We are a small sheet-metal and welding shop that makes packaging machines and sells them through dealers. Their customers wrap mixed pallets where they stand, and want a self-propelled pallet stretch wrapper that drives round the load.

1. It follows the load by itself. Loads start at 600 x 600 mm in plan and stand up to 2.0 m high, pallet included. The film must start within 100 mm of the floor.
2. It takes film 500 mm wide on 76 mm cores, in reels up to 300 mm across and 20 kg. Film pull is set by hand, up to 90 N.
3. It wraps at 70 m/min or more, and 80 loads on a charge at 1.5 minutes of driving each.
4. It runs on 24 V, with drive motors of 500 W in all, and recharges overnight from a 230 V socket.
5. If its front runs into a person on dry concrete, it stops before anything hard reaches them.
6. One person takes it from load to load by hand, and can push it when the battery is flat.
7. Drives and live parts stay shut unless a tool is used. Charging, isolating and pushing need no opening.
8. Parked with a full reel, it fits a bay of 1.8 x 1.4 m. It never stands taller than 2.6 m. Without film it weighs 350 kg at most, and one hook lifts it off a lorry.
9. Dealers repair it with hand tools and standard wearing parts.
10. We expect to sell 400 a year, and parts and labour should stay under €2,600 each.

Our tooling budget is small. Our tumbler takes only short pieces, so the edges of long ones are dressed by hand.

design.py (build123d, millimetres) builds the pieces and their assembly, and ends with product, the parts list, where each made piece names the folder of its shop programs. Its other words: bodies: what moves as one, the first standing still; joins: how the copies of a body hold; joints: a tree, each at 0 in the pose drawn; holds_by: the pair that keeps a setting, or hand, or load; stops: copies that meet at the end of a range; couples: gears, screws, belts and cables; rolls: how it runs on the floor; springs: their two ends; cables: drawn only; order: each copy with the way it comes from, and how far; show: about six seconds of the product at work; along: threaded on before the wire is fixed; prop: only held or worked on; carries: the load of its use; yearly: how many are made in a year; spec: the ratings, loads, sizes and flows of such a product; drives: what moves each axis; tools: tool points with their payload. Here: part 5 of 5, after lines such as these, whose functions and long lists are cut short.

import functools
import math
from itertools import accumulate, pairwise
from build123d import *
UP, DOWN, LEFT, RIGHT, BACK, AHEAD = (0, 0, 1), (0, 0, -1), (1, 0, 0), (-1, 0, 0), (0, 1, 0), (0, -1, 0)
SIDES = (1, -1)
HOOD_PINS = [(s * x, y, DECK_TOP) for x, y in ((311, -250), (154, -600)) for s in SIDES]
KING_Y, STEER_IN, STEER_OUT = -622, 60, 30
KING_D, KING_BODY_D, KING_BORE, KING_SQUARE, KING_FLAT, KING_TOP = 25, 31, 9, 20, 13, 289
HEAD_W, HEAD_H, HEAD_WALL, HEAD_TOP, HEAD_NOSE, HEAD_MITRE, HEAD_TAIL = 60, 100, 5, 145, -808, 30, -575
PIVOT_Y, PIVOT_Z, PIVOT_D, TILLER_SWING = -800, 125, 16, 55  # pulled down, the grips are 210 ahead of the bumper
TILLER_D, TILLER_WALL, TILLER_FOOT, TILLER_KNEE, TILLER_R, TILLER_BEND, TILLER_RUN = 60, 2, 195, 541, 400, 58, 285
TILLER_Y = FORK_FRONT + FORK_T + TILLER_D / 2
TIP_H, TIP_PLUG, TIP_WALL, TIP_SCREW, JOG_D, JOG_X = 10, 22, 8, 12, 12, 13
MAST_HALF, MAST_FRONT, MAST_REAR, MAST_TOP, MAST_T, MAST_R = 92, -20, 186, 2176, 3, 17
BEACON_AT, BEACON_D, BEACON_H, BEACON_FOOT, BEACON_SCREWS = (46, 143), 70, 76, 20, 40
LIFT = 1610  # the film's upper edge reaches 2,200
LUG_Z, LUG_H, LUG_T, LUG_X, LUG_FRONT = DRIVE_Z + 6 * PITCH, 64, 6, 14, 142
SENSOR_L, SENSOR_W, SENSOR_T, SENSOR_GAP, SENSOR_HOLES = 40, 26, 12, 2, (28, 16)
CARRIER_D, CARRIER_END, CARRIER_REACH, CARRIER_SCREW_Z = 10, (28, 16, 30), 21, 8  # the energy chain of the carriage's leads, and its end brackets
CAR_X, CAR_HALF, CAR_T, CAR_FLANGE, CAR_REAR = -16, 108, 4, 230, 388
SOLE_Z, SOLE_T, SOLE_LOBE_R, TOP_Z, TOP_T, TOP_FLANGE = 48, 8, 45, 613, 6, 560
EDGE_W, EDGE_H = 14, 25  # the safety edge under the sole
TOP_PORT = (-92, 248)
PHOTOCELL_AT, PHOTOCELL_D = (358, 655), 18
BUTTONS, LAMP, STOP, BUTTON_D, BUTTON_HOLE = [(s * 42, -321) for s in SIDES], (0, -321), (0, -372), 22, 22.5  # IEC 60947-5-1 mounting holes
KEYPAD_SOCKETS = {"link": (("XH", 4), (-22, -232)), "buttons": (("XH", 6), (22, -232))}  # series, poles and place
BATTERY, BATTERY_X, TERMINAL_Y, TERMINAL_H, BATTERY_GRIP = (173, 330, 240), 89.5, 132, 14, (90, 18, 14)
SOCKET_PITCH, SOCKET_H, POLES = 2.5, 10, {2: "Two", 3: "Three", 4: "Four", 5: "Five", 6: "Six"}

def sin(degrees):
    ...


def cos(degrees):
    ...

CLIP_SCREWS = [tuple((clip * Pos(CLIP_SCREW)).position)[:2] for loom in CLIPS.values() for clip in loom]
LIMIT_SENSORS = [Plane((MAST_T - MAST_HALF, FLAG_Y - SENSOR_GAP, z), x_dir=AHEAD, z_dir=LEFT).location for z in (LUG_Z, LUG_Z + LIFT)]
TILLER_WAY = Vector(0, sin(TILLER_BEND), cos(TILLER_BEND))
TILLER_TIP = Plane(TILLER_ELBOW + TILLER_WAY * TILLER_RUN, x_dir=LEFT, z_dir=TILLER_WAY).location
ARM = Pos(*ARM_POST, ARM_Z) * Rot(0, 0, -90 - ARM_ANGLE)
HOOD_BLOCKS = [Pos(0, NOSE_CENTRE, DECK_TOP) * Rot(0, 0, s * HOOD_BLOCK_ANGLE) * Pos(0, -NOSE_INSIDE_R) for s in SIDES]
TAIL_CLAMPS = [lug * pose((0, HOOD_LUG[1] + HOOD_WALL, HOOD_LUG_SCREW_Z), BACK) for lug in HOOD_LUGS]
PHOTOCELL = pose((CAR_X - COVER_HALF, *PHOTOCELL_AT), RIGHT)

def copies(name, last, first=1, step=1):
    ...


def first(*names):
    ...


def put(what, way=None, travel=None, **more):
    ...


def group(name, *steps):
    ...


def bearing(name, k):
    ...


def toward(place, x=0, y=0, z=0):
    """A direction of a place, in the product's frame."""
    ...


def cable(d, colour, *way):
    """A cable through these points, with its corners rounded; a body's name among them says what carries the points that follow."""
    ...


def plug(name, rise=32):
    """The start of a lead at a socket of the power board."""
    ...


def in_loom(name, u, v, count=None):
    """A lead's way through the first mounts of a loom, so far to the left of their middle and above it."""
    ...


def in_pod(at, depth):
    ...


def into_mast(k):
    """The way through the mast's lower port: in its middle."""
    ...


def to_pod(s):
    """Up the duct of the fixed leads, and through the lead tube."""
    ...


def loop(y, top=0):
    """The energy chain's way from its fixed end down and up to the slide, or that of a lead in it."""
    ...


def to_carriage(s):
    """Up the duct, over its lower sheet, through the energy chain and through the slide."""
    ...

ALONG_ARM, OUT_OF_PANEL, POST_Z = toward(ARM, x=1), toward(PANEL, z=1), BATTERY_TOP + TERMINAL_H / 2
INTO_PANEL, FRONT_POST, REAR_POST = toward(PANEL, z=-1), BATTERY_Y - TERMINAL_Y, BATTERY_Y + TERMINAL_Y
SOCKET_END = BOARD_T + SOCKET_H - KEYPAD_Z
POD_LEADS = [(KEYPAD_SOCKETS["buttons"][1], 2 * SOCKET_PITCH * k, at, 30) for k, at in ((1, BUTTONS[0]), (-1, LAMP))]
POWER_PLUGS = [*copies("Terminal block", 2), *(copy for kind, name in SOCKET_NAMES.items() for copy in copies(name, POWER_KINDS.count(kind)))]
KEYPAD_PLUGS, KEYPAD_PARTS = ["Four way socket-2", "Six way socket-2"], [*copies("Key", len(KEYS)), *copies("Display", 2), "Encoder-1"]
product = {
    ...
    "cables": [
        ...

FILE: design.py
        # the tiller's lead, of a kind that bears twisting, is threaded from the board on, with its bare end first; it enters the kingpin in a bow from the last mount
        cable(5, "grey", *plug("tiller", 26), (-238, -62, 358), (-240, -110, 268), *in_loom("right", -3.5, 3), (-25, -548, 268), (0, -560, 326), (0, KING_Y, 326), (0, KING_Y, KING_TOP - 20),
              "steering", (0, KING_Y, HEAD_TOP + 20), (0, KING_Y, 120), (0, -700, 95), (0, HEAD_NOSE - 42, 95),
              "tiller", (8, HEAD_NOSE - 42, 150), (14, TILLER_Y, 180), (14, TILLER_Y, TILLER_KNEE), *[(10, TILLER_Y + TILLER_R * (1 - cos(a)), TILLER_KNEE + TILLER_R * sin(a)) for a in (15, 30, 45, 58)],
              (TILLER_TIP * Pos(JOG_X, 0, -10)).position),
        *[cable(2, colour, "tiller", *[(TILLER_TIP * Pos(s * JOG_X, v, z)).position for s, z in ((1, -10), (1, -30), (-1, -30), (-1, -10))]) for v, colour in ((3, "red"), (-3, "black"))],
        cable(5, "grey", *plug("pod", 26), *into_mast(0), *to_pod(-1), in_pod(KEYPAD_SOCKETS["link"][1], SOCKET_END)),
        cable(5, "#e8d23c", *plug("stop", 64), *into_mast(1), *to_pod(1), in_pod((0, STOP[1] + 40), 52), in_pod(STOP, 52), in_pod(STOP, 37)),
        *[cable(1.6, colour, *[in_pod((at[0] + s * 6, at[1]), depth) for at, depth in ((STOP, 37), (STOP, 46), (BUTTONS[1], 46), (BUTTONS[1], 30))]) for s, colour in zip(SIDES, ("red", "black"))],
        *[cable(1.6, colour, *[in_pod((u + s * SOCKET_PITCH / 2 + shift, v), SOCKET_END + rise) for rise in (0, 16)], *[in_pod((at[0] + s * 4, at[1]), depth + rise) for rise in (16, 0)])
          for (u, v), shift, at, depth in POD_LEADS for s, colour in zip(SIDES, ("red", "black"))],
        cable(4, "grey", *plug("beacon", 48), *into_mast(2), (-72, 15, 420), (-72, 5, 2050), (-20, BEACON_AT[1], 2130), (*BEACON_AT, 2140), (*BEACON_AT, MAST_TOP)),
        cable(4, "grey", *plug("top limit", 100), *into_mast(3), (-78, 28, 420), (-80, 50, LUG_Z + LIFT - 60), (-82, 60, LUG_Z + LIFT), (LIMIT_SENSORS[1] * Pos(SENSOR_L, 0, SENSOR_T / 2)).position),
        cable(4, "grey", *plug("bottom limit", 28), *into_mast(4), (-70, 55, 370), (-82, 65, LUG_Z), (LIMIT_SENSORS[0] * Pos(SENSOR_L, 0, SENSOR_T / 2)).position),
        cable(CARRIER_D, "black", *loop(0)),  # the energy chain, drawn round and without its links
        cable(4, "grey", *plug("photocell", 86), *into_mast(5), *to_carriage(1), (TOP_PORT[0], 235, 540), (*TOP_PORT, 590), (*TOP_PORT, 660), (TOP_PORT[0], 325, 660),
              (-50, 325, PHOTOCELL_AT[1]), (-50, *PHOTOCELL_AT), (PHOTOCELL * Pos(0, 0, -45)).position),
        cable(4, "grey", *plug("edge", 26), *into_mast(6), *to_carriage(-1), (TOP_PORT[0], 222, 400), (TOP_PORT[0], 222, 130), (*TOP_PORT, 90), (*TOP_PORT, SOLE_Z - 12), (CAR_X - CAR_HALF + EDGE_W, TOP_PORT[1], SOLE_Z - 12)),
    ],

    "order": [
        put("Deck-1"), put("Steering boss-1", DOWN, 20), put("Skirt-1", DOWN, 20), put("Nose rib-1", DOWN, 220), put(copies("Nose band", 2), DOWN, 60), put("Battery tray-1", DOWN, 220), put("Bulkhead-1", DOWN, 220),
        put(copies("Guide plate", 2), DOWN, 220), put(copies("Axle hanger", 2), DOWN, 220), put("Rear wall-1", DOWN, 40), put("Anchor lug-1", RIGHT, 30), put(copies("Hood pin", len(HOOD_PINS)), UP, 30),
        put(copies("Hood lug", 2), UP, 30), put(copies("Wheel guard", 2), UP, 30), put(copies("Bumper lug", 2), AHEAD, 20), put(copies("Trip bracket", 2), AHEAD, 20), put(copies("Mast dowel", 2), UP, 30), put(copies("Cable bushing", 6), UP, 20),
        put(copies("Skirt bushing", 2), BACK, 20), put(copies("Tie mount", len(CLIP_SCREWS)), UP, 20), put(copies("Mount screw", len(CLIP_SCREWS)), UP, 30),
        put(bearing("Kingpin", 1), DOWN, 30), put("Kingpin sleeve-1", UP, 80), put(bearing("Kingpin", 2), UP, 30),
        put("Isolator-1", path=[(0, -50, 0), (0, 0, -120)]), put("Panel nut-5", BACK, 50), put("Mains inlet-1", RIGHT, 30), put(copies("Inlet screw", 2), RIGHT, 20), put("Inlet cover-1", RIGHT, 20),
        put("Earth stud-1", RIGHT, 20), put("Earth lug-1", LEFT, 20), put("Earth nut-1", LEFT, 20),
        put(["Transaxle-1", *copies("Half shaft", 2)], DOWN, 220), put(copies("Saddle", 2), DOWN, 160), put(copies("Saddle screw", 4), DOWN, 30), put("Brake lever-1", BACK, 40),
        *[step for k, way in ((1, LEFT), (2, RIGHT)) for step in (
            put(f"Wheel key-{k}", BACK, 20), put([f"Rear wheel-{k}", f"Rear tyre-{k}"], way, 80), put(f"End washer-{k}", way, 30), put(f"End screw-{k}", way, 40), put(f"Wheel disc-{k}", way, 20),
            put(copies("Disc screw", 3 * k, 3 * k - 2), way, 30))],

        group("steering head", put("Head tube-1"), put("Front axle-1", LEFT, 170), group("kingpin", put("Head plate-1"), put("Kingpin-1", UP, 30)), put("@kingpin", UP, 20),
              put("Spring lug-1", UP, 20), put("Arm post-1", UP, 20), put("Arm stub-1", ALONG_ARM, 50), put("Tiller bush-1", LEFT, 20), put("Tiller bush-2", RIGHT, 20),
              put("Kingpin bush-2", path=[(0, 0, -20), (0, 70, 0)]), put("Lead bushing-1", path=[(0, 0, -10), (0, 70, 0)]),
              *[step for k, way, back in ((1, LEFT, RIGHT), (2, RIGHT, LEFT)) for step in (
                  group(f"front wheel {k}", put([f"Front wheel-{k}", f"Front tyre-{k}"]), put(bearing("Front", 2 * k - 1), back, 30), put(f"Front spacer-{k}", way, 40), put(bearing("Front", 2 * k), way, 30)),
                  put(f"@front wheel {k}", way, 60), put(f"End washer-{k + 2}", way, 20), put(f"End screw-{k + 2}", way, 30))]),
        put("@steering head", path=[(0, 0, -120), (0, -300, 0)]),
        put("Kingpin spacer-1", UP, 50), put("Stop lever-1", UP, 50), put("Kingpin washer-1", UP, 50), put("Kingpin nut-1", UP, 50), put("Kingpin bush-1", UP, 20), put(copies("Steering stop", 2), UP, 30),
        group("corner switch", put("Switch plate-1"), put("Proximity switch-1", UP, 30), put(copies("Corner switch screw", 2), DOWN, 25)), put("@corner switch", UP, 30), put(copies("Switch plate screw", 2), UP, 20),

        group("bumper", put("Bumper strip-1"), put(copies("Trip cam", 2), UP, 90), put(copies("Cam screw", 2), LEFT, 20), put(copies("Cam screw", 4, 3), RIGHT, 20), put("Bumper pad-1", AHEAD, 650)),
        put("@bumper", DOWN, 130),
        *[put(copies(name, last, last - 1), way, 20) for last, way in ((2, LEFT), (4, RIGHT)) for name in ("Bumper washer", "Bumper screw")],
        put(copies("Bumper switch", 2), path=[(0, 0, 10), (0, 60, 0), (0, 0, 80)]), put(copies("Bumper switch screw", 4), AHEAD, 20),

        group("mast", put("Mast left-1"), put(copies("Clinch nut", 8, 5), BACK, 20), put("Guard strip-1", RIGHT, 200), put("Chain guard-1", RIGHT, 100), put("Lead tube-1", RIGHT, 100), put(copies("Lead guard", 2), RIGHT, 20),
              put("Seam strip-1", RIGHT, 50), put("Mast right-1", RIGHT, 100), put("Mast foot-1", DOWN, 20), put("Motor pad-1", LEFT, 20),
              group("wedge", put("Pod wedge-1"), put(copies("Clinch nut", 4), INTO_PANEL, 60)), put("@wedge", LEFT, 20), put(copies("Guide rail", 2), UP, 1950),
              put("Cable bushing-7", RIGHT, 20), put("Lift buffer-1", path=[(0, 0, 15), (0, 60, 0)]),
              put("Proximity switch-2", path=[(70, 0, 0), (0, 100, 0)]), put(copies("Limit switch screw", 2), RIGHT, 20), put("Proximity switch-3", UP, 200), put(copies("Limit switch screw", 4, 3), RIGHT, 20),
              put("Carrier bracket-1", path=[(0, 25, 0), (75, 0, 0), (0, 70, 0)]), put(copies("Carrier screw", 2), RIGHT, 20),
              group("slide", put("Slide plate-1"), put("Chain arm-1", AHEAD, 20), put("Chain anchor-1", AHEAD, 20), put("Limit flag-1", AHEAD, 20), put("Lead bushing-2", AHEAD, 10),
                    put("Carrier bracket-2", AHEAD, 20), put(copies("Carrier screw", 4, 3), BACK, 70),
                    put(copies("Slider", 4), AHEAD, 20), put(copies("Slider plate", 4), AHEAD, 20), put(copies("Slider washer", 8), BACK, 10), put(copies("Slider screw", 8), BACK, 60)),
              put("@slide", UP, 1950)),
        put("@mast", UP, 50), put(copies("Mast washer", 4), UP, 15), put(copies("Mast bolt", 4), UP, 30),
        group("lift drive", put(first("Lift gearmotor", "Lift shaft")), put("Sprocket key-1", BACK, 20), put("Drive sprocket-1", RIGHT, 40), put("End washer-6", RIGHT, 20), put("End screw-6", RIGHT, 30)),
        put("@lift drive", path=[(70, 0, 0), (0, 0, 100)]), put(copies("Gearmotor screw", 4), LEFT, 100),
        group("mast head", put("Mast cap-1"), put("Cap yoke-1", DOWN, 20), put("Lifting eye-1", UP, 20), put("Lead bushing-5", DOWN, 10), put("Beacon-1", UP, 20), put(copies("Beacon screw", 2), DOWN, 20), put("Lift buffer-2", DOWN, 20),
              group("idler", put("Idler bracket-1"), put(first("Idler sprocket", "Idler sprocket ring"), LEFT, 60), put("Idler bolt-1", LEFT, 80), put("Idler nut-1", RIGHT, 40)),
              put(copies("Chain adjuster", 2), UP, 60), put("@idler", DOWN, 60), put(copies("Jack screw", 2), UP, 40),
              put("Chain-1", in_place="threaded")),  # still open, it is hung over the idler from the bracket's open side

        # The slide is drawn up to the mast's open mouth and the chain pinned to its anchor there. The head is lowered with both ends hanging, one on each side of the lead tube;
        # through the hatch they are laid round the drive sprocket and linked in the front run, 60 behind it
        put("@mast head", UP, 150), *[put(copies(name, last, last - 1), way, 20) for last, way in ((2, LEFT), (4, RIGHT)) for name in ("Yoke washer", "Yoke screw")],
        put("Mast hatch-1", AHEAD, 20), put(copies("Hatch screw", 4), AHEAD, 20),

        group("carriage", put("Carriage sole-1"), put("Carriage back-1", UP, 20), put("Lead bushing-3", BACK, 10), put("Lead bushing-6", UP, 10), put("Drag pin-1", UP, 30),
              put("Bearing cup-1", UP, 20), put(copies("Cup screw", 4), DOWN, 30), put(bearing("Roller", 1), UP, 30),
              put(copies("Idler pin", 3, 1, 2), UP, 20), put(copies("Idler pin screw", 3, 1, 2), DOWN, 30),
              group("brake roller", put("Roller core-1"), put("Lower journal-1", DOWN, 30), put("Upper journal-1", UP, 30), put("Roller sleeve-1", UP, 560)), put("@brake roller", UP, 30),
              *[step for k in (1, 2) for step in (
                  group(f"idler {k}", put(f"Idler tube-{k}"), put(bearing("Idler", 2 * k - 1), DOWN, 20), put(bearing("Idler", 2 * k), UP, 20), put(f"Idler pin-{2 * k}", UP, 20)), put(f"@idler {k}", UP, 20))],
              group("top plate", put("Carriage top-1"), put("Lead bushing-4", UP, 10), put("Bearing cup-2", DOWN, 20), put(copies("Cup screw", 8, 5), UP, 30), put(bearing("Roller", 2), DOWN, 30)), put("@top plate", UP, 80),
              put(copies("Top plate screw", 2), AHEAD, 20), put(copies("Idler pin screw", 4, 2, 2), UP, 30), put("Brake wheel-1", UP, 20),
              group("brake shoe", put("Brake shoe-1"), put("Brake lining-1", DOWN, 20)), put("@brake shoe", UP, 20), put("Brake spring-1", UP, 20),
              group("bridge", put("Brake bridge-1"), put("Bridge nut-1", UP, 20), put("Brake screw-1", DOWN, 120)), put("@bridge", UP, 70), put(copies("Bridge screw", 2), UP, 20),
              group("cover", put("Head cover-1"), put("Photocell-1", RIGHT, 60), put("Photocell nut-1", LEFT, 60)), put("@cover", UP, 110), put(copies("Cover screw", 2), UP, 20),
              put("Knob nut-1", UP, 30), put("Brake knob-1", UP, 30),
              group("base cone", put("Base cone-1"), put(bearing("Reel", 1), DOWN, 30), put("Reel stub-1", DOWN, 30),
                    group("drag", put("Drag plate-1"), put("Brake lining-2", UP, 20)), put("@drag", DOWN, 30), put("Drag spring-1", DOWN, 20)),
              put("@base cone", UP, 20), put("Reel post-1", UP, 70), put("Post screw-1", DOWN, 70),
              put("Top cone-1", UP, 20), put("Cone washer-1", UP, 50), put("Cone screw-1", UP, 90), put("Safety edge-1", DOWN, 20)),
        put("@carriage", BACK, 50), put(copies("Carriage screw", 4), BACK, 20),

        group("pod", put("Pod shell-1"), put(copies("Keypad pillar", 6), INTO_PANEL, 90), put(copies("Pillar screw", 6), OUT_OF_PANEL, 20),
              group("keypad", put("Keypad board-1"), put(KEYPAD_PARTS, OUT_OF_PANEL, 20), put(KEYPAD_PLUGS, INTO_PANEL, 20)), put("@keypad", INTO_PANEL, 90), put(copies("Keypad screw", 6), INTO_PANEL, 20),
              put("Keypad foil-1", OUT_OF_PANEL, 20), put("Dial knob-1", OUT_OF_PANEL, 20), put([*copies("Panel button", 2), "Pilot lamp-1", "Stop ring-1"], OUT_OF_PANEL, 50), put("Stop button-1", OUT_OF_PANEL, 50),
              put(copies("Panel nut", 4), INTO_PANEL, 90)),
        put("@pod", LEFT, 80), put(copies("Pod screw", 4), OUT_OF_PANEL, 20),

        put(copies("Power pillar", 4), UP, 20), group("power board", put("Power board-1"), put(POWER_PLUGS, UP, 20)), put("@power board", UP, 30), put(copies("Power board screw", 4), UP, 20),
        put(first("Charger", "Main fuse", "Control fuse", "Lift fuse", "Contactor", "Traction controller"), UP, 30), put(copies("Charger screw", 4), UP, 20), put(copies("Base screw", 10), UP, 20),
        put("Battery chock-1", path=[(0, 60, 0), (0, 0, 300)]), put(copies("Chock bolt", 2), AHEAD, 25),
        put("Battery pad-3", path=[(0, -20, 0), (0, 0, 150)]), put("Battery-1", path=[(-2 * BATTERY_X, 0, 0), (0, 0, 300)]), put("Battery pad-2", path=[(-20, 0, 0), (0, 0, 170)]), put("Battery-2", UP, 300),
        group("strap", put("Battery strap-1"), put("Battery pad-1", DOWN, 50)), put("@strap", UP, 50), put(copies("Strap screw", 2), UP, 20),
        group("hood", put("Hood-1"), *[put(f"Hood block-{k}", toward(place, y=1), 20) for k, place in enumerate(HOOD_BLOCKS, 1)]),
        put("@hood", path=[(0, 0, 200), (0, -350, 0)]),  # in service it comes off with its four screws out and the tiller pulled down
        *[put(copies(name, last, last - 1), way, 20) for last, way in ((2, toward(TAIL_CLAMPS[0], z=1)), (4, DOWN)) for name in ("Hood washer", "Hood screw")],

        group("fork", put("Fork front-1"), put(copies("Fork cheek", 2), BACK, 20)), put("@fork", AHEAD, 150), put("Tiller pin-1", LEFT, 100), put("Pivot washer-1", RIGHT, 30), put("Pivot nut-1", RIGHT, 30),
        group("tiller", put("Tiller tube-1"), put("Grip loop-1", LEFT, 20), put("Grip loop-2", RIGHT, 20), put(copies("Tiller sleeve", 3), AHEAD, 70), put("Tiller insert-1", DOWN, 20),
              group("tiller cap", put("Tiller cap-1"), put(copies("Drive button", 2), TILLER_WAY, 30)), put("@tiller cap", TILLER_WAY, 40), put("Tiller cap screw-1", toward(TILLER_TIP, y=1), 20)),
        put("@tiller", UP, 170), put(copies("Tiller screw", 3), AHEAD, 90), put(copies("Tiller nut", 3), path=[(0, 20, 0), (0, 0, 180)]),
        group("fork stud", put("Fork stud-1"), put("Stud nut-1", RIGHT, 30)), put("@fork stud", LEFT, 20), put("Stud nut-2", path=[(-15, 0, 0), (0, 0, 250)]),
        group("lug stud", put("Lug stud-1"), put("Stud nut-3", RIGHT, 30)), put("@lug stud", LEFT, 15), put("Tiller spring-1", LEFT, 25),
        group("feeler", put("Feeler arm-1"), put("Tie post-1", UP, 20), put("Arm sleeve-1", UP, 50), put("Arm plug-1", ALONG_ARM, 20),
              group("spindle", put("Feeler spindle-1"), group("feeler wheel", put(first("Feeler rim", "Feeler tyre")), put(bearing("Feeler", 1), DOWN, 40), put("Feeler spacer-1", UP, 50), put(bearing("Feeler", 2), UP, 40)),
                    put("@feeler wheel", DOWN, 70), put("End washer-5", DOWN, 30), put("End screw-5", DOWN, 50), put("Spindle nut-2", UP, 170), put("Spindle washer-2", UP, 170)),
              put("@spindle", DOWN, 150), put("Spindle washer-1", UP, 100), put("Spindle nut-1", UP, 100), put("Feeler knob-1", UP, 30),
              group("tie rod", put("Tie rod-1"), put("Tie nut-2", ALONG_ARM, 100)), put("@tie rod", toward(ARM, x=-1), 100), put("Tie nut-1", ALONG_ARM, 75), put("Tie cap-1", ALONG_ARM, 20)),
        put("@feeler", ALONG_ARM, 90), put(copies("Arm screw", 3), DOWN, 30),
        put("Steering spring-1", UP, 60),
        put(first("Film reel", "Film core"), UP, 520),
    ],

    "show": [
        {"move": {"roll": 500, "feeler": -180, "lift": 250, "reel": 290, "brake roller": -750, "entry idler": 2300, "exit idler": 2300}, "seconds": 1.2},
        {"move": {"roll": 900, "steering": -36, "feeler": -320, "lift": 900, "reel": 530, "brake roller": -1360, "entry idler": 4100, "exit idler": 4100}, "seconds": 1.4},
        {"move": {"roll": 1400, "steering": 0, "feeler": -500, "lift": LIFT, "reel": 820, "brake roller": -2100, "entry idler": 6400, "exit idler": 6400}, "seconds": 1.6},
        {"move": {"roll": 2000, "feeler": -720, "lift": 0, "reel": 1170, "brake roller": -3000, "entry idler": 9200, "exit idler": 9200}, "seconds": 2},
        {"move": {"tiller": TILLER_SWING}, "seconds": 0.6},
        {"move": {"tiller": 0}, "seconds": 0.6},
    ],
}
